**Background**

A start-up sells robots to university and company laboratories that study how machines fetch and hand over everyday things. They need a mobile base with a robotic arm that works in ordinary rooms. The first customers are waiting, so robots must reach users within six months. Volume is 25 a year.

**Goals**
- One seven-axis arm on the left; a second can be added on the right later.
- Reach at least 850 mm from the shoulder. Pick from the floor 300 mm ahead of the base, and from a 1.8 m high shelf 400 mm ahead of it.
- Hold 1.4 kg: continuously at half reach, briefly at full stretch. Grasp objects up to 140 mm wide.
- Carry the customers' depth camera (249 x 66 x 43 mm, about 1 kg, 1/4-20 tripod thread) and look down onto surfaces 1.3 m high.
- Drive at 1.5 m/s, and move sideways along a bench without turning.
- Run 8 hours on a charge, at 24 V nominal.

**Constraints**
- Base no larger than 900 x 600 mm. Body and head no taller than 1.25 m for transport. Mass at most 110 kg.
- Indoor floors, up to 10 mm out of flat under one wheel, without losing grip.
- A stop button takes power from all drives while the computers keep running. Motion returns only after a separate reset.
- The arm must also fit the 40 mm square posts that laboratories already have.
- Parts and making: about EUR 40,000 a robot.
- The maker has an assembly workshop and a small machine shop. It buys from regional suppliers of machining, sheet metal, castings, composites, plastics forming and moulding, printing, extrusions, electronics and finishing.

## Design

## What the shelf and the floor ask

The shoulder's bend axis, J2, can stand about 95 mm behind the base's front edge. The arm measures 205 + 205 + 207.3 + 103.8 + 103.8 + 160 = 985 mm from there to the grasp point. The floor target lies 395 mm ahead of J2, so J2 may be at most √(985² − 395²) = 902 mm high. The shelf target lies 495 mm ahead, so J2 must be at least 1800 − √(985² − 495²) = 948 mm high. No fixed height serves both. A camera under 1.25 m can't look onto a 1.3 m surface either. Arm and head therefore rise together.

## Main choices

| Question | Chosen | Rejected, and why |
|---|---|---|
| Sideways motion | four mecanum wheels, one motor each | two driven wheels with castors can't go sideways; four steered wheels need eight motors and drives |
| Height | torso on a 480 mm lift | fixed torso: a slightly longer arm would reach both, but the camera would stay too low |
| Lift drive | 16 x 5 ball screw | belt on a 30 mm pulley: 390 N x 0.015 m = 5.9 N m, so a gearbox; the screw needs 0.35 N m |
| Grip on uneven floors | rear axle rocks on one pin | four sprung wheels let a raised torso sway |
| Arm shells | aluminium castings | carbon fibre needs moulds, hand lay-up and bonded metal seats, against the cost aim |
| Covers | vacuum-formed ABS | injection moulds this large can't be spread over 25 robots a year |

## A heavy base under a raised torso

The 19 kg battery lies between the axles, its underside 39 mm above the floor. The wheels are 152 mm across, on a 540 mm wheelbase and 375 mm track. Each has eight rollers, and a double-row bearing carries it, so the gear motor's shaft transmits only torque. The motors stand 63 mm beside the wheel axes, and left and right ones pass each other.

Mecanum wheels steer by all four contacts. The rear axle rocks until a buffer closes its 4 mm gap 115 mm from the pin, which is 2°. Over the track that lets one wheel rise or fall 13 mm.

With the lift up and a loaded arm out sideways, the robot tips at an estimated 2.75 m/s². All ramps, the quick stop included, stay at 2 m/s² or less. If the power fails in motion, though, the spring brakes close at once, and 6 N m at each wheel would brake at 3.7 m/s². Each therefore slips at 3.2 N m at most, just under 86 kg x 2 m/s² x 0.076 m / 4 = 3.3 N m. The rear axle steadies the body only once it meets a buffer, so a front wheel can lift before the robot tips; the tipping limit has to be worked out with that 2° lean, and tried before release.

## Lifting without dropping

An extruded column carries two profile rails with four carriages. Their seats and the drive block's seat are milled in one set-up, so screw and rails run parallel. A ball screw runs back under load, so its motor has a spring brake. The top bearing slides in its cap, as the column grows more with heat than the screw. An inner sleeve stands on the chassis, and an outer one hangs in a cord and rises half as far as the torso, so the column stays covered.

## Nine joints from two actuators

Arm and head use two sizes, 74.5 and 58 mm across. Each has a frameless motor, a strain wave reducer, a crossed roller bearing against tilting, and a slip ring with its leads through the hollow shaft, so the roll joints never wind up a cable.

| Axis | Needs | Has, rated / peak |
|---|---|---|
| Wheel | 110 kg x 2 m/s² x 0.076 m / 4 = 4.2 N m | 5 / 14 N m |
| Lift | about 40 kg with two arms: 390 N | 700 / 2000 N |
| J1, J2 at full stretch | load 1.4 x 9.81 x 0.985 = 13.5 N m; with the arm about 33 to 34 (estimate) | 23 / 37 N m |
| J3, J4 | load 1.4 x 9.81 x 0.575 = 7.9 N m, plus forearm and hand | 23 / 37 N m |
| J5, J6, hand level | load 1.4 x 9.81 x 0.264 = 3.6 N m, plus hand and wrist | 5 / 6.8 N m |
| J7 | only what the load hangs off its axis | 5 / 6.8 N m |
| Head tilt | 0.96 x 9.81 x 0.134 = 1.3 N m | 5 / 6.8 N m |

The large motor gives 0.25 N m x 136 x 0.7 = 23.8 N m. In the small size the reducer sets the limit.

## A hand that closes round things

Three fingers each have a gear motor and an M4 screw, which holds the grip without current. The nut turns a rocker, which pushes the outer segment by a link. A spring keeps the finger straight until the inner segment meets the object; then the outer one curls up to 60°.

At a friction of 0.5, two opposed sides must press 13.7 / (2 x 0.5) = 13.7 N to hold 1.4 kg. A pull of 160 N on a 10.3 mm lever gives 160 x 10.3 / 77 = 21 N at the pad. Fully shut, the lever shortens to 8.5 mm, and 18 N remain.

## Making 25 a year

| Pieces | Material | Process and what it asks |
|---|---|---|
| Chassis and carriage plates, axle hangers | 6061-T6 | laser cut, then drilled or reamed, and tapped; flat outlines |
| Battery tray, side frames, column brackets | 5052-H32 | laser cut and bent; inside radii 4 to 8 mm |
| Wheel blocks, drive and nut blocks, column cap | 6061-T6 | milled |
| Wheel plates | stainless 304 | laser cut, tabs bent, then reamed in a jig |
| Roller cores; tyres | 6061-T6; TPU | turned; moulded over the core |
| Column | 6063-T6 | extruded, then milled seats |
| Covers, sleeves | ABS, 3 mm | vacuum formed; sides lean 3° or more, parted where they draw |
| Arm base, six links | A356 | investment cast, walls 1.5 to 2 mm, bored seats, paint |
| Actuator housings; motor cans | 7075-T6; 6061-T6 | turned |
| Palm, finger segments, neck, head links, joint rings, shoulder cover | PA12 | printed from powder; no tools |

Bought: battery, motors, reducers, bearings, rails, ball screw, drives, computers, scanners and safety relay.

## Cables that move with it

Supply, stop loop and Ethernet rise in a cable chain beside the column; its two runs lie 78 mm apart. Flat cables run inside the links from joint to joint. The arm's supply and data plugs are coded differently. The camera lead hangs in a loop behind the head.

## Assembly and service

Actuators and wheels are built first. Axles and electronics go on the chassis plate, then the column, deck frame, battery and skirts. The carriage follows with its computers, then the inner sleeve, deck, outer sleeve, torso frame, rear cover, head and arm, and last the front covers and side panels.

The front cover is parted through the shoulders, so it comes off with arm and head in place. Deck halves draw off sideways and uncover fuses and boards; the skirt halves then free the battery.

## Check against the brief

| Target | Verdict |
|---|---|
| Seven axes, second arm later | seven axes met; second arm missed in part: its post and opening are there, but the 7.5 A supply for arm and head is sized for one arm; its fuse, relays, soft start and lead must carry 3 x 4 A = 12 A for two arms and the head, and the 50 A main fuse must grow too, as drives, arms with head, and converter can draw 33 + 12 + 7 = 52 A |
| Reach 850 mm | met: 985 mm |
| Floor and shelf | shelf met: 769 mm from J2, with J2 at 1212 mm above the floor; floor open: 832 mm from J2 at 732 mm is within reach, but the lower stop must rise and the way past the deck be found (see below) |
| 1.4 kg at half reach, continuous | to be tested: with the hand level, J6 is close to its rated 5 N m and may pass it, depending on the hand's mass; if so, the hand must get lighter or the wrist a stronger reducer |
| 1.4 kg at full stretch, briefly | to be tested: about 34 of 37 N m |
| 140 mm objects | missed at a friction of 0.5: the pads' ends open to about 170 mm, but the outer pads can stand parallel only up to about 105 mm, so wider objects depend on friction; at 140 mm the straight fingers lean out 33° or more, and tan 33° = 0.65. The knuckles must stand wider apart on a wider palm, and the fingers close further and still press with 13.7 N there, so that small things can be held |
| Camera carried, over 1.3 m | met: a screw in its tripod thread; lens at 1.48 m when tilted down 45° |
| 1.5 m/s, sideways | met: 250 rpm gives 2.0 m/s; rollers at 45° |
| 8 h, 24 V | to be tested: 25.6 V x 80 Ah / 8 h allows a mean of 256 W, of which the 12 V units alone can draw 13.75 A x 12 V = 165 W |
| Base, height | met: 810 x 508 of 900 x 600 mm, 1.10 of 1.25 m |
| 110 kg | to be tested: estimates run from 86 to 98 kg |
| 10 mm out of flat | met: 13 mm |
| Stop and reset | to be tested: drives brake at once, power drops 1 s later, computers stay on, and only the reset button starts the drives again |
| 40 mm posts | size met, fixing open: the foot's two M8 screws need threads 13 and 33 mm from the post's end, and the buyer must be asked whether the posts have them or may be drilled. 41 mm socket, 46 mm deep; its corners are cut out to 41 / √2 = 29.0 mm from the axis, inside the foot's 32 mm radius, as corners rounded to 6.5 mm would take only posts with a corner radius of about 5 mm or more |
| EUR 40,000 | not costed, so all parts and work must be priced before release; served by castings, formed covers, two actuator sizes and four wheel motors |
| Six months | not shown: delivery times must be asked for the castings and the reducers, whose teeth are cut to order; served by having no large injection moulds |

Trade-offs:
- The joints have no brakes, so the arm sinks when its power drops. Brakes would lengthen every actuator. Instead, the joint drivers must short the motors' windings whenever power drops, so that the arm sinks slowly. That takes a circuit on their boards that works without supply; it has to be worked out, and the arm's speed under full load must be tested.
- At its lowest the torso stands 24 mm over the deck, with no guard or sensing edge, and can pinch a hand. The lower stop must rise 96 mm, to leave the 120 mm that an arm needs (ISO 13854). The floor target then lies 917 mm from J2, and the robot stands 1.20 m tall. With the hand pointing straight down, J6 is √(395² + (828 − 264)²) = 689 mm from J2, within the 410 + 311 = 721 mm that the arm has up to there, and stands 300 mm ahead of the base. How the arm gets there without its wrist meeting the deck's front edge has to be worked out.
- When it reaches down, the arm can meet the deck and the skirt. Near the ends of their ranges the arm can meet the torso, and the camera the hood; only the controller prevents it, and its limits are still to be set and tried.

Still to be drawn, as the model below has none of it:
- before any robot is released: shorting of the joint motors, lower stop, palm and knuckles
- before a second arm is sold: its supply

design.py (build123d, millimetres) builds the pieces and their assembly, and ends with product, the parts list, where each made piece names the folder of its shop programs. Part 1 of 6:

FILE: design.py
"""X forward, y to the left, z up."""

import math
from bisect import bisect
from collections import defaultdict
from contextlib import contextmanager
from functools import cache
from itertools import accumulate
from types import SimpleNamespace

from build123d import *


LOW = (Align.CENTER, Align.CENTER, Align.MIN)
HIGH = (Align.CENTER, Align.CENTER, Align.MAX)
FLIP, ALONG_X = Rot(180, 0, 0), Rot(0, 90, 0)
CLEAR = {2: 2.4, 2.5: 2.9, 3: 3.4, 4: 4.5, 5: 5.5, 6: 6.6, 8: 9}  # clearance holes, ISO 273
PITCH = {2: 0.4, 2.5: 0.45, 3: 0.5, 4: 0.7, 5: 0.8, 6: 1, 8: 1.25}  # coarse threads, ISO 261


def grid(dx, dy, x=0, y=0):
    """The corners of a rectangle about (x, y)."""
    return [(x + i * dx / 2, y + j * dy / 2) for i in (-1, 1) for j in (-1, 1)]


LIFT_STROKE, LIFT_UP = 480, 45
PAN, TILT = 0, 50
ARM_POSE = (-18, -50, -7, 98, -7, -47, 27)
ARM_LIMITS = {2: 133, 4: 150, 6: 115}  # the roll joints turn on slip rings
ORIGIN_TO_J1, J1_TO_J2, UPPER_HALF, FOREARM, WRIST, GRASP = 156.75, 118.75, 205, 207.3, 103.8, 160
FOREARM_OFFSET = 13.3

# Standard parts: head diameter, head height, key
CAP_HEADS = {2: (3.8, 2, 1.5), 2.5: (4.5, 2.5, 2), 3: (5.5, 3, 2.5), 4: (7, 4, 3), 5: (8.5, 5, 4), 6: (10, 6, 5), 6.35: (9.5, 6.35, 4.76), 8: (13, 8, 6)}
BUTTON_HEADS = {3: (5.7, 1.65, 2), 4: (7.6, 2.2, 2.5), 5: (9.5, 2.75, 3), 6: (10.5, 3.3, 4)}
SUNK_KEYS = {2: 1.3, 3: 2, 4: 2.5, 6: 4}
CLIP_T, CLIP_REACH, WASHER_T, BARB = 1.2, 11, 0.8, 0.6
# Parallel keys, DIN 6885, are given by width, length, and the depths of their keyways in shaft and hub
# Screws in wheels, axles, lift, actuators, links and finger motors are set with medium threadlocker, which also seals the through threads
# Seats of pressed ball bearings and bushes are drawn at their nominal size; journals are k5, bores K6 for bearings and H7 for bushes

# Joint actuators: z = 0 is the seam between the links, the motor lies below it and the output above
# Torques: motor x ratio x 0.7 for the reducer's losses. Large: 0.25 N m rated and 0.4 peak give 23 and 37. Small: 0.12 N m gives 9, and the reducer limits it
LARGE = SimpleNamespace(
    name="Large", seat=74.5, collar=82.5, ring=88.6, link_screws=6, rated=23, peak=37, speed=36, ring_screws=12, flange_turn=15,
    ratio=136, spline=60, spline_w=6.5, spline_z=0.6, spline_pcd=54, spline_screw=(3, 12), teeth=43.18, cup=21.4,
    boss=27.2, boss_t=3.6, boss_bore=11, boss_pcd=19, boss_screw=(3, 12), hub=18.8, hub_h=4.6, shaft=8, shaft_bore=5, set_screw=(3, 5),
    bearing=(50, 66, 8), bearing_z=10, nut=48, encoder=51, web=61.8, flange_t=5.5, flange_hub=27.2, spoke=7, pin=(3, 8), pin_pcd=21, front_bearing=(8, 12, 3.5),
    stator=50, air=35, rotor_bore=26, stack_z=-21, coil=4, lead_r=21, pilot=61, pilot_h=2, can=55, can_pcd=67.6, can_turn=45, oring=60)
SMALL = SimpleNamespace(
    name="Small", seat=58, collar=64.5, ring=70.6, link_screws=4, rated=5, peak=6.8, speed=48, ring_screws=6, flange_turn=0,
    ratio=110, spline=40, spline_w=5, spline_z=2.3, spline_pcd=35, spline_screw=(2.5, 10), teeth=27.94, cup=17.2,
    boss=17.5, boss_t=2.35, boss_bore=7, boss_pcd=12.5, boss_screw=(2, 10), hub=12.5, hub_h=3.6, shaft=5, shaft_bore=3.9, set_screw=(2, 3),
    bearing=(40, 51, 5), bearing_z=10.5, nut=34, encoder=37, web=47, flange_t=4.5, flange_hub=22.5, spoke=4, pin=(2, 6), pin_pcd=14.5, front_bearing=(5, 8, 2.5),
    stator=40, air=25.5, rotor_bore=17, stack_z=-18, coil=3.6, lead_r=15, pilot=45, pilot_h=3, can=44.4, can_pcd=51.4, can_turn=0, oring=45)
STACK, HOUSING_END, CAN_FLANGE, CLAMP_T, REAR_BEARING = 8, -12, 3, 5, (15, 21, 4)
LINK_END, LINK_SCREW_Z, RING_W, RING_WALL, RING_GRIP = 2, 6.5, 22.4, 1.4, 0.35
JOINT_BOARD_D, JOINT_BOARD_PCD, BOARD_T, BOARD_RECESS = 44, 39, 1.6, 35
LEAD_HOLE, BOND, FIT, GRIP = 3.5, 0.03, 0.01, 0.02  # BOND: play of a seat for retaining compound; FIT: grip of a journal, or play of a pilot; GRIP: of a dowel
LEAD_SLEEVE = (2.5, 3.4)  # bore and outside of the sleeving that keeps the phase leads off the can
NUT_PITCH, NUT_RIM, NUT_NOTCH, FLANGE_PILOT, FLANGE_RIM = 0.5, 1.5, (2.381, 1), 1.2, 6
ENCODER_W, READER = 2.2, (4, 3, 4)
# The torque board stands on two lugs of the flange's rim, clear of the spokes. At rated torque the gauges see 570 microstrain (Large) and 320 (Small)
SPOKE_TURN, SPOKE_DROP, SPOKE_RELIEF, FLANGE_RECESS, BOARD_LUG, GAUGE, GAUGE_OUT = 45, 1, 12.7, 33, 4.5, (4, 0.4, 2.4), 3.5
MAGNET, MAGNET_GAP, SENSOR_R = (9, 16, 3), 0.4, 10.5  # bore, outside and height; the angle sensor stands beside it, in 110 mT
BUS_SOCKET = (0, -15.5)
DRIVER_SOCKETS = {"Motor": (15, 43), "Slip ring": (15, 140)}  # radius and angle
TORQUE_SOCKETS = {"Slip ring": (15, 90), "Strain gauges": (17.5, 148), "Output encoder": (17.5, 32)}
SLIP_D, SLIP_L, SLIP_POCKET, SLIP_LEAD, SLIP_PITCH = 6.5, 13, 7.5, 0.8, 1.5
SLIP_FLANGE, SLIP_DOG, TUBE_SLOT = (8.6, 0.8), 1.3, (1.587, 3)
KEEPER_W, KEEPER_RISE, KEEPER_TOP, KEEPER_FOOT, KEEPER_THROAT = 6.5, 2.3, 3.8, 5.5, 5  # it bridges the parts on the driver board
TUBE_D, TUBE_WALL, SPACER_WALL = 3.5, 0.2, 0.4
TUBE_SEAT = TUBE_D + 0.02  # reamed: it alone holds the wire tube in line with the rotor shaft
for a in (LARGE, SMALL):
    a.boss_z = a.spline_z + a.cup
    a.face_z = a.boss_z + a.flange_t
    a.hub_z = a.spline_z - a.spline_w - a.hub_h
    a.bearing_top = a.bearing_z + a.bearing[2]
    a.floor_z = a.stack_z - a.coil - 0.8
    a.ring_top, a.nose_z = a.bearing_top - FLANGE_PILOT, a.boss_z - 0.6
    a.magnet_z = a.floor_z - REAR_BEARING[2] - 1.2 - MAGNET[2]
    a.back_z = a.magnet_z - MAGNET_GAP
    a.reader_x = (a.encoder + ENCODER_W) / 2 - 0.7  # over the encoder's track
    a.spoke_z = a.face_z - SPOKE_DROP
    a.clamp_z = a.boss_z - a.boss_t - CLAMP_T
    a.flange_pcd = min((a.seat + a.bearing[1]) / 2, a.seat - CAP_HEADS[2][0] - 0.1)  # the link's seat passes over the screws' heads
    a.tube_z = a.back_z - BOARD_T + SLIP_L + 0.5

# Arm links. Origin at the roll joint, x toward the bend joint, z along its axis.
# Rows: x, half width, underside, top, fullness (above, below), height of the widest line.
CAST_WALL, CAST_PLAY = 1.5, 0.04
NYLON_WALL, NYLON_PLAY = 2.5, 0.2  # head and palm
SHOULDER_ROWS = [(12, 42, -42, 42, (2, 2), 0), (24, 42, -42, 42, (2, 2), 0), (35, 39, -33, 41, (2.1, 2), 5), (45, 37, -12, 40, (2.4, 2.1), 14),
                 (58, 37, 7, 40, (2.8, 3.5), 18), (74, 39, 12.5, 41, (3.2, 5), 20), (95, 41, 12.5, 43, (3.4, 6), 20)]
UPPER_ROWS = [(12, 42, -42, 42, (2, 2), 0), (28, 41.5, -42, 41.5, (2, 2), 0), (52, 40, -38, 41, (2, 2), 1), (79, 38, -26, 40, (2.2, 2.2), 6), (104, 35.5, -8, 39, (2.5, 2.8), 13),
              (126, 35.5, 5, 40, (2.8, 3.5), 18), (155, 39, 12.5, 42, (3.2, 5), 20), (180, 41, 12.5, 43, (3.4, 6), 20)]
FOREARM_ROWS = [(12, 33, -33, 33, (2, 2), 0), (30, 32.5, -32.5, 32.5, (2, 2), 0), (52, 30, -27, 28, (2, 2), 0), (78, 28, -19, 24, (2.2, 2.2), 1), (100, 28, -12, 23, (2.4, 2.6), 3),
                (125, 31, -5, 25, (2.7, 3.3), 5), (158, 37, -0.8, 28, (3.2, 5), 7), (183, 41, -0.8, 30, (3.4, 6), 7)]
WRIST_ROWS = [(12, 33, -33, 33, (2, 2), 0), (28, 32.5, -32.5, 32.5, (2, 2), 0), (40, 30, -25, 34, (2, 2), 3), (51, 27.5, -8, 37, (2.2, 2.5), 12),
              (62, 28, 8, 41, (2.4, 3.5), 19), (72, 29.5, 12.5, 44, (2.6, 5), 21), (88, 32, 12.5, 47, (2.8, 6), 21)]
SKIN_STEP, ROOM_START = 0.75, 14  # the skin stands this far over the collar, beside the ring

# Arm base: z = 0 is the mounting origin; it lies inside the torso
SOCKET, SOCKET_DEEP, SOCKET_CORNER, SOCKET_RELIEF, POST, POST_CORNER = 41, 46, 6.5, 5, 40, 7
FOOT_D, FOOT_SHOULDER, FOOT_TOP, FOOT_SCREWS = 64, 50, 61, (13, 33)
ARM_BOARD_D, ARM_BOARD_PCD, BOARD_POST = 60, 50, 8
ARM_BUS_SOCKET, ARM_SOCKETS = (23, 90), {"Ethernet": (-22, -5), "Supply": (19, -8)}
PORT_FACE, PORT_Z, PORT_D, BASE_WALL = 27, 100, 12, 2
PORT_TURN, PLUG = 60, (15, 45)  # the sockets look down and inward, into the opening that the front shell leaves

# Head
HEAD_X, PAN_Z, PAN_TO_TILT, TILT_TO_FOOT = 283, 845, 86, 99
PAN_ROWS = [(12, 33, -33, 33, (2, 2), 0), (27, 33, -33, 33, (2, 2), 0), (36, 30, -24, 34, (2.1, 2.4), 5), (42, 27, -3, 35, (2.5, 3), 14),
            (50, 26, 12.5, 37, (2.9, 4.5), 20), (70, 32, 12.5, 40, (3.2, 6), 20)]
TILT_ROWS = [(3, 22, 1, 36, (4, 4), 18), (22, 21, 6, 36, (3.5, 4), 19), (48, 22, 12.5, 37, (3.2, 5), 20), (80, 31, 12.5, 40, (3.2, 6), 20)]
CRADLE, CRADLE_T, TRIPOD_Y = (50, 62), 6, 6
NECK_W, NECK_H, NECK_BACK, NECK_FLOOR, NECK_SCREWS = 78, 115, 53, 22, (-30, 5)
CAMERA, CAMERA_RISE, CAMERA_FOOT = (66, 249, 43), 13, (46, 160, 8)

# Hand: origin at J7, x forward, the fingers open along y. Rows: x, half width, half height, fullness.
PALM_ROWS = [(12, 33, 33, 2), (26, 35, 35, 2.1), (39, 40, 40, 2.4), (60, 47, 44, 2.7), (82, 52, 46, 3), (96, 50, 44, 3)]
PALM_END, PALM_FACE, BULKHEAD = PALM_ROWS[-1][0], 100, 78
PALM_SCREWS, PALM_SEAM = [(36, -28), (36, 28), (-43, 0)], (0.8, 0.5)
KNUCKLE, INNER_L, OUTER_L, FINGER_W, ROOT_W, TONGUE_W = (110, 30), 44, 46, 22, 14, 14
FINGER_SPREAD, TOE_IN = 20, 15  # the two fingers across from the thumb lean toward each other, so that all three pads meet
FINGER_SEATS = [Location(), *[FLIP * Pos(0, KNUCKLE[1], s * FINGER_SPREAD) * Rot(s * TOE_IN, 0, 0) * Pos(0, -KNUCKLE[1], 0) for s in (1, -1)]]
FINGER_OPEN, FINGER_SHUT, FINGER_POSE, FINGER_CURL = 45, -15, 30, 60
FINGER_PAD, PIN_D, PIN_SEAT, PIN_EYE = (20, 18, 3), 3, 3.1, 3.35  # sintered holes come out up to 0.15 small
# The nut turns a rocker on the knuckle, which pushes the outer segment by the curl link. A spring keeps the finger straight
# until the inner segment meets the object; then the outer one closes round it
LEVER, PUSH, CURL_LEVER, BOSS_R = (-4, -10.3), (3, 10), (-2.5, 4.3), 3.4
ROCKER_T, ROCKER_W, ROCKER_SEAT, SHANK_W = 1.9, 6, PIN_D - GRIP, 3
SPRING = SimpleNamespace(wire=0.5, outer=3.6, coils=26, free=17, anchor=(17, 0.5), z=2.9)
# Two links pull on the nut's trunnions, on the screw's axis: 160 N take 69 of the motor's 70 N mm, and give 21 N at the pad
SCREW_Y, PULL_L, PULL_W, LINK_T, LINK_W, LINK_SLOT = 20, 18.5, 10, 1.52, 5.6, 2.2
NUT, NUT_PLAY, NUT_STOP_Y = (8, 15, 6), 0.5, 15.6  # length, diameter and thickness of the nut
FINGER_MOTOR, FINGER_MOTOR_HOLES, FINGER_ENCODER = (16, 42), 10.5, (13, 5)
HAND_BOARD_X, HAND_BOARD_D, HAND_BOARD_HOLES = 33, 54, [(12, -19), (12, 19)]
HAND_BUS_SOCKET, FINGER_SOCKETS = (20.5, 180), [(22, 0), (22, 105), (22, 255)]  # radius and angle
PALM_CAP, PALM_CAP_SCREWS = (36, 60), (-16, 16)

# Mecanum wheels: z points outboard
WHEEL_D, WHEELBASE, TRACK = 152, 540, 375
ROLLERS, ROLLER_D, ROLLER_END_D, ROLLER_L, ROLLER_GAP = 8, 29, 18.2, 77, 79.4
ROLLER_R = (WHEEL_D - ROLLER_D) / 2
CORE = [(6.5, ROLLER_L / 2), (10, 14)]  # radius, distance from the middle
ROLLER_BUSH, AXLE_D = (8, 10, 9.5, 15, 1), 7.94  # the axle is 5/16 inch bright bar
BUSH_BEND = 1  # radius under the flange of a wrapped bush, ISO 3547; the core's mouth is chamfered to clear it
AXLE_SCREW, AXLE_PILOT = (5, 6, 4, 6, 9, 2), 4  # the screw's shoulder, thread and head, each with its length; the depth of its seat in the axle
WHEEL_PLATE_T, WHEEL_PLATE_Z, WHEEL_PLATE_R, TAB_W, TAB_BEND = 2.66, 35, 50, 13, 3
HUB_D, HUB_SPIGOT, HUB_PLAY, HUB_PCD, HUB_BORE, HUB_FLOOR = 60, 40, 0.3, 50, 36, -33
WHEEL_BEARING, WHEEL_BEARING_Z, CIRCLIP_GROOVE = (25, 52, 20.6), -70.5, (55, 2.15)
HUB_GROOVE, HUB_END = (23.9, 1.3), WHEEL_BEARING_Z - 3  # groove, DIN 471
HUB_CLIP = SimpleNamespace(bore=HUB_GROOVE[0], thick=1.2, back=3, lug=4.4, eye=2, eye_at=(4.1, -13.5), gap=4.2)
BLOCK_W, BLOCK_T, BLOCK_UP, BLOCK_Z = 70, 34, 37.5, -78
BLOCK_SCREWS = [(-16, 23.5), (16, 23.5)]  # across the beam, and outboard from the gearbox
# Each motor stands beside its wheel's axis on a flat gearbox, the left ones ahead of the axle and the right ones behind it, so that they pass each other
WHEEL_MOTOR = SimpleNamespace(square=62, gearbox=42, offset=63, d=56, length=125, pilot=40, pitch=49.5, shaft=14, out=30, collar=2, key=(5, 20, 3, 2.3), key_z=18)

# Chassis
CHASSIS_Z, CHASSIS_T, CHASSIS, CHASSIS_WING = 157.5, 9.53, (730, 280), (376, 450)
CHASSIS_TOP = CHASSIS_Z + CHASSIS_T
BEAM_W, BEAM_H, BEAM_L, BEAM_POST_Y = 50, 25, 287, 100
BEAM_Z = WHEEL_D / 2 + BLOCK_UP
AXLE_GAP = CHASSIS_Z - BEAM_Z - BEAM_H
PIVOT_BUSH, HANGER_T, HANGER_DROP, HANGER_SCREW_Y, ROCK = (12, 14, 15, 20, 1), 12.7, 14, 42, 2
HANGER_X = BEAM_W / 2 + PIVOT_BUSH[4] + 0.1 + HANGER_T / 2
HANGER_H = AXLE_GAP + BEAM_H / 2
BATTERY, BATTERY_SCREWS, BATTERY_PLUG_X = (300, 400, 108), grid(240, 340), 135
TRAY_T, TRAY_Z, TRAY_W, TRAY_L, TRAY_FLANGE, TRAY_WINDOW = 3.04, 36, 316, 410, 28, (160, 70)
TRAY_BEND, TRAY_BREAK = 4, 0.3  # the cut edges that hand and battery meet are broken
TRAY_SCREWS = [(x, y) for x in (-173, 173) for y in (-185, 0, 185)]
DRIVE_CASE, DRIVE_X, DRIVE_Y = (76, 56, 24, 67, 4), 195, 88
CONTACTOR, CONTACTOR_AT, FUSE_HOLDER = (66, 40, 50, 56, 4), (65, 10), (70, 22, 24, 60, 4)
MAIN_FUSE_AT, CHARGE_FUSE_AT, BUS_BLOCK_AT = (85, 95), (50, 95), (112, 10)
DRIVE_FUSES, DRIVE_FUSES_AT, SAFETY_RELAY, SAFETY_RELAY_AT = (90, 44, 30, 80, 4), (70, -85), (110, 45, 23, 100, 4), (-125, 196)
BASE_BOARD, BASE_BOARD_HOLES, BASE_BOARD_Y, BASE_BOARD_POST = (120, 60), grid(112, 52), 182, 6
POWER_SOCKETS = {"Battery": (49.5, 4), "Converter": (28, 21), "Arm and head": (-38, -21), "Power button": (8, -25), "Safety relay": (-5, -25), "Contactor coil": (32, -25),
                 "Relay feedback": (-19, -25)}
CONTROLLER_SOCKETS = {"Supply": (-44, 24), "Rear CAN": (-29, 24), "Front CAN": (30, 24), "Limit switch 1": (-42, -24), "Limit switch 2": (-28, -24), "Stop signal": (-14, -24), "Rear scanner": (-54, 0), "Front scanner": (54, 0), "Network": (30, -22),
                      "Charger": (-14, 24), "Battery data": (45, 24)}
SCANNER, SCANNER_X, SCANNER_SCREWS = (50, 70), 320, [(0, -20), (0, 20)]
COVER_POSTS, MOTOR_LEADS, CABLE_HOLE = grid(220, 316), grid(468, 140), 18
SKIRT_POSTS, BATTERY_LEADS, CHARGE_LEADS = grid(660, 130), (BATTERY_PLUG_X, BATTERY[1] / 2 + 8), (-348, 44)
CHARGE_X, CHARGE_Y, CHARGE_Z, CHARGE_HOLE = -378, 100, 120, 32
CHARGE_SCREWS = [(-355, CHARGE_Y + y) for y in (-15, 15)]
CHARGE_RELAY, CHARGE_RELAY_AT, BATTERY_DATA = (70, 28, 26, 60, 4), (-285, 100), (BATTERY_PLUG_X - 24, 78)

# The deck lies on four bars across two girders, which stand on posts; skirt and underside lie loose on the posts' steps
POST_STEPS, GIRDER_T, GIRDER_LEG, GIRDER_LOW = (28, 21, 15), 12.7, 30, 278
DECK_BAR, DECK_BAR_X, DECK_SCREWS = (25, 12), (-350, -245, 245, 350), grid(490, 200)
GIRDER_X, GIRDER_Y = COVER_POSTS[-1]
GIRDER_SLOTS, GIRDER_SLOT_W, GIRDER_SLOT_Z = [(-170, 90), (0, 180), (170, 90)], 18, 300  # middle and length
SERVICE_WINDOW, DRIVER_HOLE = (150, 410), 12  # over the boards and fuses, and over the skirt's screws

# Lift, with heights for its lowest place
SCREW_X, COLUMN_TOP, COLUMN, COLUMN_WALL, COLUMN_BOSS, COLUMN_MOUTH = -60, 1000, (80, 130), 6, 16, 74
COLUMN_ENDS, COLUMN_H = grid(64, 112), COLUMN_TOP - CHASSIS_TOP
LIP_STOCK, SEAT_STOCK, BLOCK_SEAT = 2, 0.5, (72, 96)  # the seats of both rails and of the drive block are milled in one set-up
BRACKET_T, PLATE_BEND, BRACKET_H, BRACKET_FOOT, BRACKET_ROWS, BRACKET_FEET = 4.76, 8, 130, 42, (45, 115), grid(56, 186)
RAIL = SimpleNamespace(length=780, z=605, high=15, pitch=60, screw=4, sink=5.3, top=28, gap=4.3, car=(61.4, 34), holes=(26, 26), deep=5)
MINI_RAIL = SimpleNamespace(length=300, z=720, high=10, pitch=40, screw=3, sink=4.5, top=16, gap=4, car=(42.1, 32), holes=(20, 25), deep=4)
RAIL_W, RAIL_Y, CAR_Z = 15, 48, (270, 480)
CARRIAGE_X, CARRIAGE_T, BUFFER = SCREW_X + COLUMN[0] / 2 + RAIL.top, 12.7, 20
BALL_SCREW_Z, LEAD, NUT_Z, NUT_BORE, NUT_PCD, NUT_FLOAT = 400, 5, 470, 28, 38, 1
NUT_BLOCK, NUT_BLOCK_SCREWS = (56, 30), grid(36, 14)
DRIVE_BLOCK, DRIVE_BLOCK_Z, DRIVE_BLOCK_SCREWS, SUPPORT_PILOT, SUPPORT_PCD = (COLUMN[0] - 2 * (COLUMN_WALL - SEAT_STOCK), 70, 75), 315, [(y, z) for y in (-27, 27) for z in (24, 62)], 36, 44
LIFT_MOTOR = SimpleNamespace(square=57, d=56, length=125, pilot=38.1, pitch=47.14, shaft=8, out=25, collar=5, key=(2, 12, 1.2, 1), key_z=16)
MOTOR_PILOT_DEEP, COUPLING_WINDOW, COUPLING_WINDOW_X = 3, (38, 55), -21
LIFT_LEAD_Z, LIFT_LEAD_HOLE = 179, 12
SCREW_END, SCREW_KEY, SCREW_KEY_Z = 10, (3, 12, 1.8, 1.4), -43.5
COUPLING, COUPLING_HUB, COUPLING_Z = (25, 38), 13, DRIVE_BLOCK_Z + 9.5  # its keys bear 3.2 N m or more, and the drive's peak is 1.8
COUPLING_KEYS = [(COUPLING_HUB / 2, LIFT_MOTOR.shaft, LIFT_MOTOR.key), (COUPLING[1] - COUPLING_HUB / 2, SCREW_END, SCREW_KEY)]  # the middle of each hub, its bore and its key
COLUMN_CAP_T, TOP_BEARING, TOP_BUFFER_X = 12.7, (10, 26, 8), 38
TOP_BEARING_SEAT = TOP_BEARING[1] + 0.03  # the outer ring slides in it, as the column grows more with heat than the screw
SCREW_GROOVE = (9.6, 1.1)  # groove, DIN 471
SCREW_CLIP = SimpleNamespace(bore=SCREW_GROOVE[0], thick=1, back=1.8, lug=3.3, eye=1.5, eye_at=(2.5, -5.9), gap=2.1)
SWITCH_Z, SWITCH_GAP = (NUT_Z + 5, NUT_Z + LIFT_STROKE + 25), 1
CHAIN_Y, CHAIN_Z, CHAIN_END, CHAIN_SCREWS = 85, 640, (30, 30, 24), [(-8, 6), (8, 6)]  # its two ends face each other in one plane, 78 apart
CHAIN_PLATE_T, CHAIN_PLATE, CHAIN_PLATE_SCREWS = 4.76, (54, 36), [(56, -10), (56, 10)]

# Sleeves: the outer one hangs in a cord, and rises half as far as the torso
INNER_INSET, INNER_SLEEVE = 34, (300, 600)
STRIP_W, STRIP_T, STRIP_SCREW_X = 32, 4.76, 11
INNER_ROWS, OUTER_ROWS, STAY_FEET = (385, 485, 582), (400, 500, 605), grid(18, 216)
SLIDER_Z, YOKE_Z, YOKE_T, YOKE_SCREW_Y = 600, 630, 9.53, 18
SLIDER_X = SCREW_X - COLUMN[0] / 2 - MINI_RAIL.top
PULLEY_D, PULLEY_W, PULLEY_AT, CORD_R, CORD_Z = 30, 9.8, (-19, -84), 14, (960, 910)

# Covers, vacuum formed
WALL = 3
SKIRT_L, SKIRT_W, SKIRT_SIDE_L, SKIRT_Z, SKIRT_TOP = 810, 508, 748, 32, 200
SKIRT_CORNER, SKIRT_EDGE, SKIRT_DRAFT = 58, 42, 3
SHELF, SHELF_X = (86, 280, 5), 309  # the raised pad round each scanner
DECK_L, DECK_W, DECK_CORNER_AT, DECK_CORNER = 784, 500, (382, 192), 48
DECK_RIM, DECK_TOP, DECK_EDGE, DECK_DRAFT, BELLY_DRAFT = 276, 326, 14, 8, 8
DECK_GAP = 1.5  # between the trimmed rims of the deck and its underside, so that the halves seat on their bars
DECK_LINE = [(-420, 314), (-200, DECK_TOP), (190, DECK_TOP), (420, 300)]  # top of the deck, from back to front
BELLY = [(130, SKIRT_TOP), (215, 236), (400, 252)]  # underside of the deck, from the middle outward
TORSO_Z, TORSO_H, TORSO_W = 350, 752, 386
TORSO_FRONT, TORSO_REAR, TORSO_UPPER_REAR = 228, 232, 204
TORSO_BOW, TORSO_CORNER, TORSO_DRAFT, TORSO_EDGE = 24, 72, 3, 62
TORSO_STEP, LEAN = (535, 578), math.tan(math.radians(TORSO_DRAFT))
TORSO_CROWN = (320, 800)  # radii of the top, across and along
SEAM_X, PANEL_TOP, SEAM, RIDGE_R = 95, 655, 1, 1200
HOOD_X, HOOD_R, HOOD_FLOOR, HOOD_COVE, HOOD_SLOPE, HOOD_EDGE = 108, 900, 508, 88, 8, 10
SLEEVE_L, SLEEVE_W, SLEEVE_H, SLEEVE_CORNER, SLEEVE_TAPER = 408, 334, 312, 72, (27, 44)
SLEEVE_Z = DECK_TOP + 2

# Cut-outs and fittings of the covers
WAIST, SIDE_PANEL, SIDE_PANEL_PROUD = (236, 280), [(84, 113), (127, SKIRT_TOP - 0.5)], 4
SHOULDER_Y, SHOULDER_Z, SHOULDER_HOLE, SHOULDER_COVER_X = 125, 732, 94, 160
COVER_ROWS, COVER_SCREW = (45, 325, 600), 11  # heights on the torso, and distance from the seam
CHEST_SEAM, HOOD_ROW = SHOULDER_Z - TORSO_Z, 410  # the front is parted through the shoulders, so that it comes off with arm and head in place
REAR_WINDOW, REAR_Z, REAR_FACE, PANEL_HOLE = (210, 96), 440, -218, 22.3
REAR_FAN_Y, REAR_BUTTONS, REAR_SOCKETS = -58, {"Stop button": (18, 18), "Reset button": (56, 24), "Power button": (88, 24)}, {"USB socket": 6, "HDMI socket": 42, "Ethernet socket": 78}
FAN, FAN_PITCH, SOCKET_Z, SOCKET_BOSS, SOCKET_SCREWS = (80, 25), 71.5, -27, 8.5, [(-9.5, 12), (9.5, -12)]

# Torso frame, with heights for its lowest place
SPINE_W, WING, CARRIAGE_TOP, CARRIAGE_LEAD_HOLE = 130, (655, 860), 930, 32
FRAME_T, FRAME_BEND_X, FRAME_X, FRAME, FRAME_SCREW_Z = 4.76, 63, 116, (30, 635), (668, 692, 823, 847)
FRAME_WINDOWS, FRAME_WINDOW_W, ACCESS_HOLE = [(55, 305), (345, 455), (515, 598)], 112, 15
POST_L, POST_SCREWS, POST_Y = 60, grid(22, 22), SHOULDER_Y + (SOCKET - POST) / 2
ARM_X = CARRIAGE_X + CARRIAGE_T + POST_L - SOCKET_DEEP
NECK_BAR, NECK_BAR_Z, NECK_BAR_SCREW_Y, NECK_SLOT = (40, 20), PAN_Z - NECK_H + NECK_FLOOR, 11, (56, 56)
COMPUTER, COMPUTER_Y, COMPUTER_Z, VESA = (111, 115, 48), 60, 862, 75
TORSO_UNITS = {"Network switch": ((110, 60, 26, 100, 4), 712), "Terminal block": ((80, 26, 22, 70, 4), 655), "Camera adapter": ((80, 26, 22, 70, 4), 535)}
HEAD_BOARD_Z = 590
CHAIN_TOP, LUG_W, LUG_SCREW_X, LUG_SCREW_Z = (CHAIN_Y, 690), 90, 32, 617
CARRIAGE_LEADS, NECK_CLIP = (CHAIN_TOP[0] - 8, CHAIN_TOP[1] + 62), (212, 8)


def ring_of(radius, count, start=0):
    """Points evenly spaced on a circle."""
    return [(radius * math.cos(a), radius * math.sin(a)) for a in (math.radians(start + k * 360 / count) for k in range(count))]


def facing(point, way):
    """A place whose z axis points that way."""
    return Location(Plane(origin=point, z_dir=way))


def flat(points, z=0, down=False):
    """Places on a level face, which looks up or down."""
    return [Pos(x, y, z) * Rot(180 * down, 0, 0) for x, y in points]


def radial(radius, z, count):
    """Places round a cylinder, looking outward; the first lies half a step from x."""
    return [Rot(0, 0, (k + 0.5) * 360 / count) * Pos(radius, 0, z) * Rot(0, 90, 0) for k in range(count)]


def outline(*points, plane=Plane.XY, broken=chamfer):
    """A polygon; a third number chamfers (or rounds) that corner."""
    with BuildSketch() as sketch:
        Polygon(*[p[:2] for p in points], align=None)
        for p in points:
            if len(p) > 2:
                broken(sketch.vertices().sort_by_distance((*p[:2], 0))[0], p[2])
    face = sketch.sketch.face()
    return plane * (face if face.normal_at().Z > 0 else -face)


def half_section(*points):
    """The (radius, height) outline of a turned piece."""
    return outline(*points, plane=Plane.XZ)


def holes(places, d, depth=None):
    """Plain holes down from each place."""
    with Locations(*places):
        if depth:
            Cylinder(d / 2, depth, align=HIGH, mode=Mode.SUBTRACT)
        else:
            Hole(d / 2)


def tapped(places, d, depth):
    """Blind threads, with the tap drill two pitches deeper."""
    holes(places, d, depth)
    holes(places, d - PITCH[d], depth + 2 * PITCH[d])


def countersunk(places, d, depth):
    """Clearance holes for ISO 10642 screws whose heads end at each place."""
    head = 1.12 * d
    with Locations(*places):
        Cone(CLEAR[d] / 2, head, head - CLEAR[d] / 2, align=HIGH, mode=Mode.SUBTRACT)
        Cylinder(head, 1, align=LOW, mode=Mode.SUBTRACT)
    holes(places, CLEAR[d], depth)


def sleeve(bore, outside, z0, z1, edge=0):
    """A plain ring, as many bought parts are drawn."""
    with BuildPart() as ring:
        with BuildSketch(Plane.XY.offset(z0)):
            Circle(outside / 2)
            if bore:
                Circle(bore / 2, mode=Mode.SUBTRACT)
        extrude(amount=z1 - z0)
        if edge:
            chamfer(ring.edges().filter_by(GeomType.CIRCLE), edge)
    return ring.part


def bent(thickness, radius, width, *points):
    """A strip along y whose middle runs through the (x, z) points, bent with that inside radius."""
    with BuildPart() as strip:
        with BuildLine() as line:
            FilletPolyline(*[(x, 0, z) for x, z in points], radius=radius + thickness / 2)
        middle = line.wires()[0]
        with BuildSketch(Plane(middle @ 0, x_dir=(0, 1, 0), z_dir=middle % 0)):
            Rectangle(width, thickness)
        sweep(path=middle)
    return strip.part


def section(x, y0, y1, z0, z1, n, mid, slope, side):
    """The outline across X at x: y0 to y1 wide at height mid, z0 to z1 high. n: 2 an ellipse, 3 full, 6 nearly square; (above, below) if they differ. Both halves lean in from mid by slope, the draft."""
    y, half, edges = (y0 + y1) / 2, (y1 - y0) / 2, []
    for high, power in zip((z1 - mid, z0 - mid), n if isinstance(n, tuple) else (n, n)):
        if abs(high) < 1e-6:
            edges.append(Edge.make_line((x, y1, mid), (x, y0, mid)))
            continue
        lean = min(slope * abs(high), 0.6 * half)
        turns = [k * math.pi / 400 for k in range(401)]
        rise = [abs(math.sin(t)) ** (2 / power) if 0 < k < 400 else 0 for k, t in enumerate(turns)]
        fine = [Vector(x, y + (half - lean * r) * math.copysign(abs(math.cos(t)) ** (2 / power), math.cos(t)), mid + high * r) for t, r in zip(turns, rise)]
        run = [0, *accumulate((b - a).length for a, b in zip(fine, fine[1:]))]
        spots = [(bisect(run, s := run[-1] * k / 12) - 1, s) for k in range(1, 12)]
        points = [fine[0], *(fine[i] + (fine[i + 1] - fine[i]) * ((s - run[i]) / (run[i + 1] - run[i])) for i, s in spots), fine[-1]]
        ways = [Vector(0, -lean, way * high).normalized() * (run[-1] / 12) for way in (1, -1)]
        edges.append(Edge.make_spline(points, ways, parameters=list(range(13)), scale=False))
    return Wire([edges[side < 0], Edge.make_line((x, y0, mid), (x, y1, mid))] if side else edges)


def rounded(s, depth, how):
    """Rows that close the end s over depth: a "dome", a barrel about "y" or "z" (which narrows at its tip, for draft), or "flat" with an edge of that radius."""
    x, y0, y1, z0, z1, n, mid = s
    y, out = (y0 + y1) / 2, []
    for f in (0.12, 0.2, 0.3, 0.4, 0.5, 0.6, 0.7, 0.8, 0.87, 0.93, 0.97, 0.99, 1):
        fy, fz = {"dome": (f, f), "y": (1, f), "z": (f, 1 - (1 - f) ** 4 * 1.3), "flat": (1, 1)}[how]
        edge = abs(depth) * (1 - f) * (how == "flat")
        out.append((x + depth * (1 - math.sqrt(1 - f * f)), y + (y0 - y) * fy + edge, y + (y1 - y) * fy - edge, mid + (z0 - mid) * fz + edge, mid + (z1 - mid) * fz - edge, n, mid))
    return out


def even(rows, least=20):
    """Rows at even steps, on curves that pass through the given ones and never overshoot them: a loft through uneven sections bulges."""
    flat = [(*r[:5], *(r[5] if isinstance(r[5], tuple) else (r[5], r[5])), r[6]) for r in rows]
    steps = [math.hypot(b[0] - a[0], max(abs(v - u) for u, v in zip(a[1:5], b[1:5]))) for a, b in zip(flat, flat[1:])]
    rates = [[(v - u) / h for u, v in zip(a, b)] for a, b, h in zip(flat, flat[1:], steps)]
    slopes = [rates[0], *([2 * p * q / (p + q) if p * q > 0 else 0 for p, q in zip(a, b)] for a, b in zip(rates, rates[1:])), rates[-1]]
    out, count = [], min(max(round(sum(steps) / 15), least), 40)
    for i in range(count):
        s, k = i * sum(steps) / (count - 1), 0
        while k < len(steps) - 1 and s > steps[k]:
            s, k = s - steps[k], k + 1
        t, h = s / steps[k], steps[k]
        r = [(1 + 2 * t) * (1 - t) ** 2 * a + t * (1 - t) ** 2 * h * p + t * t * (3 - 2 * t) * b + t * t * (t - 1) * h * q for a, b, p, q in zip(flat[k], flat[k + 1], slopes[k], slopes[k + 1])]
        out.append((*r[:5], (r[5], r[6]), r[7]))
    return out


def laid(rows, wall, start, end, past, least=20):
    rows = [(*r[:5], r[5] if len(r) > 5 else 2.5, r[6] if len(r) > 6 else (r[3] + r[4]) / 2) for r in rows]
    if wall:
        slope = lambda k, i: (rows[min(k + 1, len(rows) - 1)][i] - rows[max(k - 1, 0)][i]) / (rows[min(k + 1, len(rows) - 1)][0] - rows[max(k - 1, 0)][0])
        rows = [(r[0], *(r[i] + wall * math.hypot(1, slope(k, i)) * (1 if i % 2 else -1) for i in range(1, 5)), *r[5:]) for k, r in enumerate(rows)]
    for way, how in ((1, start), (-1, end)):
        first, rest = (rows[0], rows[1:]) if way > 0 else (rows[-1], rows[-2::-1])
        first = (first[0] + way * (wall if how else -past * bool(wall)), *first[1:])
        rows = ((rounded(first, way * max(how[0] - wall, 1), how[1]) if how else [first]) + rest)[::way]
    return even(rows, least)


def body(rows, wall=0.0, start=None, end=None, side=0, past=1.0, draft=1.5, at=Plane.XY):
    """A smooth solid along X through rows (x, y0, y1, z0, z1, n, mid); n and mid may be left off; mid = z0 (a flat bottom) is for solid bodies with square or dome ends only.
    start, end: (depth, "dome", "y", "z" or "flat") closes that end inside the first or last x, round or with an edge radius, and the next row lies further in than depth; None cuts it square and leaves it open.
    With wall: the room inside, which runs past an open end. side: 1 or -1 gives only what lies above or below mid; a room then reaches 1 past it, so that a half shell is the one less the other. at: where X, Y and Z lie."""
    rows = [(*r[:6], r[6] - side * bool(wall)) for r in laid(rows, wall, start, end, past)]
    near = [(rows[max(k - 1, 0)], rows[min(k + 1, len(rows) - 1)]) for k in range(len(rows))]
    steep = [min(math.hypot(1, max(abs(b[1] - a[1]), abs(b[2] - a[2])) / (b[0] - a[0])), 4) for a, b in near]
    return Solid.make_loft([at * section(*r, math.tan(math.radians(draft)) * s, side) for r, s in zip(rows, steep)])


def screw(section, key, top, depth):
    with BuildPart() as part:
        revolve(half_section(*section), Axis.Z)
        with BuildSketch(Plane.XY.offset(top)):
            RegularPolygon(key / 2, 6, major_radius=False)
        extrude(amount=-depth, mode=Mode.SUBTRACT)
    return part.part


def make_cap_screw(d, length):
    head, high, key = CAP_HEADS[d]
    return screw([(0, -length), (d / 2, -length), (d / 2, 0), (head / 2, 0), (head / 2, high), (0, high)], key, high, 0.55 * high)


def make_washer_screw(d, length):
    """z = 0 is the underside of its captive washer."""
    (head, high, key), t = CAP_HEADS[d], WASHER_T
    return screw([(0, t - length), (d / 2, t - length), (d / 2, 0), (head / 2 + 1, 0), (head / 2 + 1, t), (head / 2, t), (head / 2, high + t), (0, high + t)], key, high + t, 0.55 * high)


def make_button_screw(d, length):
    head, high, key = BUTTON_HEADS[d]
    return screw([(0, -length), (d / 2, -length), (d / 2, 0), (head / 2, 0), (head / 2, 0.15 * high), (0.38 * head, 0.65 * high), (0.21 * head, high), (0, high)], key, high, 0.6 * high)


def make_sunk_screw(d, length):
    return screw([(0, -length), (d / 2, -length), (d / 2, -0.62 * d), (1.12 * d, 0), (0, 0)], SUNK_KEYS[d], 0, 0.4 * d)


def make_set_screw(d, length):
    return screw([(0, -length), (0.38 * d, -length), (d / 2, 0.12 * d - length), (d / 2, 0), (0, 0)], d / 2 - 0.05, 0, 0.45 * d)


def make_tapping_screw(d, length):
    with BuildPart() as part:
        revolve(half_section((0, -length), (0.1 * d, -length), (d / 2, 0.8 * d - length), (d / 2, 0), (0.95 * d, 0), (0.95 * d, 0.45 * d), (0.62 * d, 0.83 * d), (0, 0.83 * d)), Axis.Z)
        with Locations((0, 0, 0.83 * d)):
            for turn in (0, 90):
                Box(d, 0.22 * d, 0.45 * d, rotation=(0, 0, turn), align=HIGH, mode=Mode.SUBTRACT)
    return part.part


def make_insert():
    return sleeve(4, 5, -6, 0)


def make_dowel(d, length):
    return sleeve(0, d, 0, length, d / 10)


def make_spring_pin(d, length):
    """ISO 8752, drawn closed to its hole; the slot faces -y."""
    wall = d / 5
    with BuildPart() as pin:
        Cylinder(d / 2, length, align=LOW)
        chamfer(pin.edges().filter_by(GeomType.CIRCLE), wall / 2)
        Hole(d / 2 - wall)
        Box(0.12 * d, d, length, align=(Align.CENTER, Align.MAX, Align.MIN), mode=Mode.SUBTRACT)
    return pin.part


def make_knurled_pin(d, length):
    """Only the end that goes in last is knurled, so that links turn on the rest."""
    r, band = d / 2, d / 2 + 0.09  # the knurl's crests, 0.3 over size, are drawn as a plain band
    with BuildPart() as pin:
        revolve(half_section((0, 0), (r, 0, 0.4), (r, length - 3.3), (band, length - 3), (band, length, 0.2), (0, length)), Axis.Z)
    return pin.part


def make_p_clip(d):
    """Drawn shut; the cable runs along y, and the screw stands at x = CLIP_REACH."""
    r = d / 2 + CLIP_T
    with BuildPart() as clip:
        with BuildSketch(Plane.XZ):
            Rectangle(CLIP_REACH + 5, 2 * CLIP_T, align=Align.MIN)
            with Locations((0, r)):
                Circle(r)
                Circle(d / 2, mode=Mode.SUBTRACT)
        extrude(amount=5, both=True)
        holes(flat([(CLIP_REACH, 0)]), 4.4)
    return clip.part


def make_bearing_ring(size, outer):
    """One ring of a ball bearing (bore, outside, width); the balls are drawn with the outer ring."""
    bore, outside, width = size
    split = bore + 0.32 * (outside - bore)
    with BuildPart() as ring:
        if outer:
            revolve(half_section((split / 2 + 0.1, 0.2), (outside / 2 - 0.15 * (outside - bore), 0.2), (outside / 2 - 0.15 * (outside - bore), 0), (outside / 2, 0, 0.2), (outside / 2, width, 0.2),
                                 (outside / 2 - 0.15 * (outside - bore), width), (outside / 2 - 0.15 * (outside - bore), width - 0.2), (split / 2 + 0.1, width - 0.2)), Axis.Z)
        else:
            revolve(half_section((bore / 2, 0, 0.2), (split / 2, 0), (split / 2, width), (bore / 2, width, 0.2)), Axis.Z)
    return ring.part


def make_flanged_bush(bore, outside, length, flange, lip):
    """The flange lies on z = 0, the shank below."""
    with BuildPart() as bush:
        revolve(half_section((bore / 2, lip - length), (outside / 2, lip - length, 0.2), (outside / 2, 0), (flange / 2, 0), (flange / 2, lip), (bore / 2, lip)), Axis.Z)
    return bush.part


def make_grommet(hole, plate):
    """The flange lies on z = 0; it closes at its slit to go in, and a barb snaps out behind the plate."""
    r, far = hole / 2, -plate - 0.1
    with BuildPart() as grommet:
        revolve(half_section((r - 1.5, 1.5), (r + 1.5, 1.5), (r + 1.5, 0), (r, 0), (r, far), (r + BARB, far), (r - 0.5, far - 2), (r - 1.5, far - 2)), Axis.Z)
        Box(hole, 4, 4 * plate, align=(Align.MIN, Align.CENTER, Align.CENTER), mode=Mode.SUBTRACT)
    return grommet.part


def make_standoff(d, length, flats, stud):
    """Hexagon standoff with a stud below and a thread above."""
    with BuildPart() as post:
        with BuildSketch():
            RegularPolygon(flats / 2, 6, major_radius=False)
        extrude(amount=length)
        Cylinder(d / 2, stud, align=HIGH)
        holes([Pos(0, 0, length)], d, min(length - 1.5, 3 * d))
    return post.part


def make_buffer(d, high, thread, stud):
    with BuildPart() as buffer:
        Cylinder(d / 2, high, align=LOW)
        Cylinder(thread / 2, stud, align=HIGH)
    return buffer.part


def make_flanged_case(length, width, high, span, d):
    """An electronic unit with a screw flange at both ends and a row of terminals."""
    with BuildPart() as case:
        Box(width, length, 3, align=LOW)
        Box(width, span - 9, high, align=LOW)
        fillet(case.edges().filter_by(Axis.Z), 1.5)
        with Locations((width / 2, 0, high)):
            Box(16, span - 18, 2 * 9, mode=Mode.SUBTRACT)
        holes(flat([(0, -span / 2), (0, span / 2)], 3), CLEAR[d])
    return case.part


def make_housing(a):
    r, bore, web, inner = a.seat / 2, a.spline / 2, a.web / 2, (a.bearing[0] + FIT) / 2
    cup, pilot_z = a.teeth / 2 + 0.8, HOUSING_END + a.pilot_h + 0.5
    with BuildPart() as housing:
        revolve(half_section(
            (a.pilot / 2, HOUSING_END, 0.3), (r, HOUSING_END, 0.6), (r, -LINK_END), (r + 1.5, -LINK_END), (r + 1.5, -0.2), (web, -0.2),
            (web, 1.5), (web - 0.55, 1.5), (web - 0.55, 3), (web, 3), (web, a.bearing_z - 0.8, 0.4), (inner + 1.5, a.bearing_z - 0.8), (inner + 1.5, a.bearing_z),
            (inner, a.bearing_z), (inner, a.bearing_top - 1.3, 0.3), (a.nut / 2, a.bearing_top - 1.3), (a.nut / 2, a.nose_z, 0.3), (cup, a.nose_z),
            (cup, a.spline_z), (bore, a.spline_z), (bore, pilot_z, 0.3), (a.pilot / 2, pilot_z)), Axis.Z)
        tapped(flat(ring_of(a.spline_pcd / 2, a.ring_screws, 30), a.spline_z, down=True), a.spline_screw[0], a.spline_screw[1] - a.spline_w + 0.7)
        tapped(flat(ring_of(a.can_pcd / 2, 4, a.can_turn), HOUSING_END, down=True), 2.5, 5.8)
        holes(radial(r, -LINK_SCREW_Z, a.link_screws), 3, r - bore + 1)
    return housing.part


def make_bearing_nut(a):
    """Clamps the output bearing's inner ring on the housing, and carries the encoder ring."""
    bore, rim, seat, z = a.nut / 2, sum(a.bearing[:2]) / 4 - 0.5, (a.encoder - BOND) / 2, a.bearing_top
    with BuildPart() as nut:
        revolve(half_section((bore, z, 0.25), (rim, z), (rim, z + NUT_RIM), (seat, z + NUT_RIM), (seat, a.nose_z, 0.2), (bore, a.nose_z)), Axis.Z)
        with Locations((0, 0, a.nose_z)):  # notches for a pin spanner
            Box(a.seat, *NUT_NOTCH, align=HIGH, mode=Mode.SUBTRACT)
    return nut.part


def flange_screws(a, z):
    return flat(ring_of(a.flange_pcd / 2, a.ring_screws, a.flange_turn), z)


def make_output_ring(a):
    r, inside, seat = a.seat / 2, a.web / 2 + 0.3, (a.bearing[1] + BOND) / 2
    with BuildPart() as ring:
        revolve(half_section((inside, 0.2, 0.4), (r + 1.5, 0.2), (r + 1.5, LINK_END), (r, LINK_END), (r, a.ring_top, 0.2), (seat, a.ring_top, 0.3), (seat, a.bearing_z), (inside, a.bearing_z)), Axis.Z)
        tapped(flange_screws(a, a.ring_top), 2, 4.6)
        holes(radial(r, LINK_SCREW_Z, a.link_screws), 3, r - inside + 0.5)
    return ring.part


def flange_windows(a):
    """Four windows leave the spokes that carry the strain gauges, and two lugs on the rim."""
    tip = (JOINT_BOARD_PCD - BOARD_LUG) / 2
    with BuildSketch() as windows:
        Circle(a.bearing[1] / 2 - 2.5)
        Circle(a.flange_hub / 2, mode=Mode.SUBTRACT)
        for turn in (-SPOKE_TURN, SPOKE_TURN):
            Rectangle(a.seat, a.spoke, rotation=turn, mode=Mode.SUBTRACT)
        with PolarLocations(tip, 2):
            RectangleRounded(a.seat / 2, BOARD_LUG, 0.8, align=(Align.MIN, Align.CENTER), mode=Mode.SUBTRACT)
        fillet(windows.vertices().filter_by(lambda v: abs(math.hypot(v.X, v.Y) - tip) > 1), 1.7)
    return windows.sketch


def flange_blank(a):
    r, relief, pilot, ledge, rim = a.seat / 2 - 0.3, a.bearing[1] / 2 - 2, (a.bearing[1] + FIT) / 2, a.flange_pcd / 2 - 2.4, a.ring_top + FLANGE_RIM
    with BuildPart() as blank:
        revolve(half_section((a.boss_bore / 2, a.boss_z), (relief, a.boss_z), (relief, a.bearing_top), (pilot, a.bearing_top), (pilot, a.ring_top, 0.2), (r, a.ring_top),
                             (r, rim), (ledge, rim), (ledge, a.face_z), (FLANGE_RECESS / 2, a.face_z), (FLANGE_RECESS / 2, a.spoke_z), (a.boss_bore / 2, a.spoke_z)), Axis.Z)
    return blank.part


def boss_pins(a, z):
    """Three spring pins between the screws carry the torque from the flexspline to the flange. They grip both without play, and take up the scatter of the two hole patterns.
    Their slots lie in the line of the load. At peak torque, with no help from the screws' friction, each takes 1.2 kN of the 3.2 that shear it (Large), or 0.3 of 1.4 (Small)."""
    return [Rot(0, 0, 30 + 120 * k) * Pos(a.pin_pcd / 2, 0, z) for k in range(3)]


def gauge_places(a):
    """A full bridge: neighbouring spokes have their gauges on opposite flanks, so that torque stretches two and shortens two."""
    at = Pos(a.flange_hub / 2 + GAUGE_OUT, 0, (a.boss_z + a.spoke_z) / 2)
    return [Rot(0, 0, SPOKE_TURN + 90 * k) * at * Rot(0, 0, 180 * k) * Pos(0, -a.spoke / 2, 0) for k in range(4)]

def make_flange(a):
    """Centred on the output bearing's outer ring, which it retains; takes the flexspline's torque and measures it."""
    with BuildPart() as flange:
        add(flange_blank(a))
        with Locations((0, 0, a.spoke_z)):
            for turn in (-SPOKE_TURN, SPOKE_TURN):
                Box(a.seat, SPOKE_RELIEF, SPOKE_DROP, rotation=(0, 0, turn), align=LOW, mode=Mode.SUBTRACT)
        extrude(Pos(0, 0, a.boss_z) * flange_windows(a), a.flange_t, dir=(0, 0, 1), mode=Mode.SUBTRACT)
        holes(flange_screws(a, a.face_z), 2.2)
        countersunk(flat(ring_of(a.boss_pcd / 2, 6), a.spoke_z), a.boss_screw[0], a.flange_t)
        holes(boss_pins(a, a.spoke_z), a.pin[0], a.flange_t)
        holes(flat(ring_of(JOINT_BOARD_PCD / 2, 2), a.face_z), 2)
    return flange.part


def make_clamp_ring(a):
    """Inside the cup: its spigot centres flexspline and flange, and it carries the front rotor bearing."""
    top, seat, width = a.clamp_z + CLAMP_T, a.front_bearing[1] + BOND, a.front_bearing[2]
    with BuildPart() as ring:
        revolve(half_section((seat / 2, a.clamp_z, 0.3), (a.boss / 2, a.clamp_z, 0.3), (a.boss / 2, top, 0.3), (a.boss_bore / 2 - 0.01, top), (a.boss_bore / 2 - 0.01, a.face_z - 1.5, 0.4), (TUBE_SEAT / 2, a.face_z - 1.5),
                             (TUBE_SEAT / 2, a.clamp_z + width + 0.6), (seat / 2 - 0.5, a.clamp_z + width + 0.6), (seat / 2 - 0.5, a.clamp_z + width), (seat / 2, a.clamp_z + width)), Axis.Z)
        holes(flat(ring_of(a.boss_pcd / 2, 6), top), a.boss_screw[0])
    return ring.part


def make_shaft(a):
    journal, seat, nose, tail = REAR_BEARING[0] / 2, a.rotor_bore / 2 - 0.015, a.shaft / 2, (MAGNET[0] - BOND) / 2
    rear, magnets, tip, pocket = a.magnet_z + MAGNET[2], a.stack_z - 2, a.clamp_z + a.front_bearing[2], a.tube_z + TUBE_SLOT[1] + 0.5
    with BuildPart() as shaft:
        revolve(half_section((SLIP_POCKET / 2, a.magnet_z), (tail, a.magnet_z, 0.2), (tail, rear), (journal, rear, 0.2), (journal, a.floor_z), (journal + 0.7, a.floor_z), (journal + 0.7, magnets - 1),
                             (seat + 1, magnets - 1), (seat + 1, magnets), (seat, magnets), (seat, magnets + 11.5, 0.4), (nose + 2, magnets + 11.5), (nose + 2, a.hub_z), (nose, a.hub_z), (nose, tip, 0.25),
                             (a.shaft_bore / 2, tip), (a.shaft_bore / 2, pocket), (SLIP_POCKET / 2, pocket)), Axis.Z)
    return shaft.part


def make_motor_can(a):
    r, bore, seat, flange = a.seat / 2 - 0.3, a.stator / 2 + 0.025, (REAR_BEARING[1] + BOND) / 2, HOUSING_END - CAN_FLANGE
    top, lip = HOUSING_END + a.pilot_h, a.floor_z - REAR_BEARING[2]
    with BuildPart() as can:
        revolve(half_section((seat - 1, lip - 1), (BOARD_RECESS / 2, lip - 1), (BOARD_RECESS / 2, a.back_z), (a.can / 2, a.back_z, 0.3), (a.can / 2, flange), (r, flange, 0.4), (r, HOUSING_END),
                             (a.pilot / 2 - 0.015, HOUSING_END), (a.pilot / 2 - 0.015, top, 0.4), (bore, top, 0.4), (bore, a.stack_z), (bore - 0.8, a.stack_z), (bore - 0.8, a.floor_z),
                             (seat, a.floor_z, 0.3), (seat, lip), (seat - 1, lip)), Axis.Z)
        holes(flat(ring_of(a.can_pcd / 2, 4, a.can_turn), flange, down=True), CLEAR[2.5])
        tapped(flat(ring_of(JOINT_BOARD_PCD / 2, 2), a.back_z, down=True), 2, 5.4)
        holes([Pos(0, a.lead_r, a.floor_z)], LEAD_HOLE)  # straight under the winding, outside the rotor
    return can.part


def make_wire_tube(a):
    """Turns the slip ring by the slot in its end, and takes its eight leads through the rotor shaft to the output; their crimps are pushed into the plug afterwards."""
    with BuildPart() as tube:
        add(sleeve(TUBE_D - 2 * TUBE_WALL, TUBE_D, 0, a.face_z - 1.5 - a.tube_z))
        Box(2 * TUBE_D, *TUBE_SLOT, align=LOW, mode=Mode.SUBTRACT)
    return tube.part


def make_hub_spacer(a):
    """Keeps the wave generator on its shoulder: it reaches to the inner ring of the front bearing."""
    return sleeve(a.shaft + 1 - 2 * SPACER_WALL, a.shaft + 1, 0, a.clamp_z - a.spline_z - 0.2)


def make_joint_ring(a):
    """A slit band over the seam and the link screws: one rib springs onto the link with the motor, the other runs free."""
    r, wall, half, collar = a.ring / 2, a.ring / 2 - RING_WALL, RING_W / 2, a.collar / 2
    with BuildPart() as ring:
        revolve(half_section((collar - RING_GRIP, -half), (r, -half, 0.8), (r, half, 0.8), (collar + 0.4, half), (collar + 0.4, half - 1.2), (wall, half - 1.2), (wall, 1.2 - half), (collar - RING_GRIP, 1.2 - half)), Axis.Z)
        with Locations((0, -r, 0)):
            Box(0.8, 12, RING_W, mode=Mode.SUBTRACT)
    return ring.part


def round_board(d, hole_places, hole=2.2, bore=0, notch=False):
    with BuildPart() as board:
        with BuildSketch():
            Circle(d / 2)
            if notch:  # for the leads from below
                with Locations((0, d / 2)):
                    SlotOverall(d - 2 * SMALL.lead_r + LEAD_HOLE, LEAD_HOLE + 0.5, rotation=90, mode=Mode.SUBTRACT)
        extrude(amount=BOARD_T)
        holes(flat(hole_places), hole)
        if bore:
            Hole(bore / 2)
    return board.part


def make_driver_board():
    return round_board(JOINT_BOARD_D, ring_of(JOINT_BOARD_PCD / 2, 2), bore=SLIP_D + 0.1, notch=True)


def make_torque_board():
    return round_board(JOINT_BOARD_D, ring_of(JOINT_BOARD_PCD / 2, 2), bore=5)


def make_circular_spline(a):
    with BuildPart() as ring:
        add(sleeve(1.002 * a.teeth, a.spline, a.spline_z - a.spline_w, a.spline_z, 0.3))
        holes(flat(ring_of(a.spline_pcd / 2, a.ring_screws, 30)), CLEAR[a.spline_screw[0]])
    return ring.part


def make_flexspline(a):
    r, t, boss, rim = 0.4965 * a.teeth, 0.5, a.boss / 2, a.spline_z - a.spline_w
    with BuildPart() as cup:
        revolve(half_section((a.boss_bore / 2, a.boss_z), (boss, a.boss_z), (boss + 0.25, a.boss_z - 0.25), (r, a.boss_z - 0.25, 0.7), (r, rim), (r - t, rim), (r - t, a.boss_z - 0.25 - t, 0.4),
                             (boss, a.boss_z - 0.25 - t), (boss, a.boss_z - a.boss_t), (a.boss_bore / 2, a.boss_z - a.boss_t, 0.25)), Axis.Z)
        holes(flat(ring_of(a.boss_pcd / 2, 6)), CLEAR[a.boss_screw[0]])
        holes(boss_pins(a, 0), a.pin[0])
    return cup.part


def hub_screws(a, radius):
    """The wave generator's two set screws, at right angles."""
    return radial(radius, a.hub_z + a.hub_h / 2, 4)[:2]


def make_wave_generator(a):
    r, race, rim = 0.4965 * a.teeth - 0.65, 0.41 * a.teeth, a.spline_z - a.spline_w
    with BuildPart() as plug:
        revolve(half_section((a.shaft / 2, a.hub_z, 0.25), (a.hub / 2, a.hub_z), (a.hub / 2, rim + 0.3), (race - 1, rim + 0.3), (race - 1, rim + 1.5), (race + 1, rim + 1.5), (race + 1, rim + 0.3),
                             (r, rim + 0.3), (r, a.spline_z, 0.3), (a.shaft / 2, a.spline_z)), Axis.Z)
        holes(hub_screws(a, a.hub / 2), a.set_screw[0], a.hub / 2)
    return plug.part


def make_stator_stack(a):
    return sleeve(a.air, a.stator, a.stack_z, a.stack_z + STACK, 0.25)


def make_winding_head(a):
    return sleeve(a.air + 2, a.stator - 3.4, 0, a.coil, 0.8)


def make_lead_sleeve():
    """It lines the can's hole, from the driver board up to the winding; both sizes take the same length."""
    return sleeve(*LEAD_SLEEVE, 0, LARGE.floor_z + 0.5 - LARGE.back_z)


def make_rotor_magnets(a):
    return sleeve(a.rotor_bore, a.air - 1, a.stack_z - 2, a.stack_z + STACK + 1.5, 0.25)


def make_roller_bearing_ring(a, outer):
    """Crossed roller bearing; the rollers are drawn as a ridge on the inner ring."""
    (bore, outside, width), z = a.bearing, a.bearing_z
    p, h, c = (bore + outside) / 4, width / 5, z + width / 2
    with BuildPart() as ring:
        if outer:
            revolve(half_section((p + 0.2, z), (outside / 2, z, 0.3), (outside / 2, z + width, 0.3), (p + 0.2, z + width), (p + 0.2, c + h), (p + 0.2 + h, c), (p + 0.2, c - h)), Axis.Z)
        else:
            revolve(half_section((bore / 2, z, 0.3), (p - 0.2, z), (p - 0.2, c - h - 0.2), (p + h, c), (p - 0.2, c + h + 0.2), (p - 0.2, z + width), (bore / 2, z + width, 0.3)), Axis.Z)
    return ring.part


def make_encoder_ring(a):
    return sleeve(a.encoder, a.encoder + 2 * ENCODER_W, a.bearing_top + NUT_RIM, a.nose_z, 0.2)


def make_encoder_reader():
    with BuildPart() as reader:
        Box(*READER, align=(Align.CENTER, Align.MIN, Align.MIN))
    return reader.part


def make_strain_gauge():
    with BuildPart() as gauge:
        Box(*GAUGE, align=(Align.CENTER, Align.MAX, Align.CENTER))
    return gauge.part


def make_commutation_magnet(a):
    return sleeve(*MAGNET[:2], a.magnet_z, a.magnet_z + MAGNET[2], 0.15)


def make_seam_seal(a):
    with BuildPart() as seal:
        Torus(a.web / 2 - 0.1, 0.5)
    return seal.part
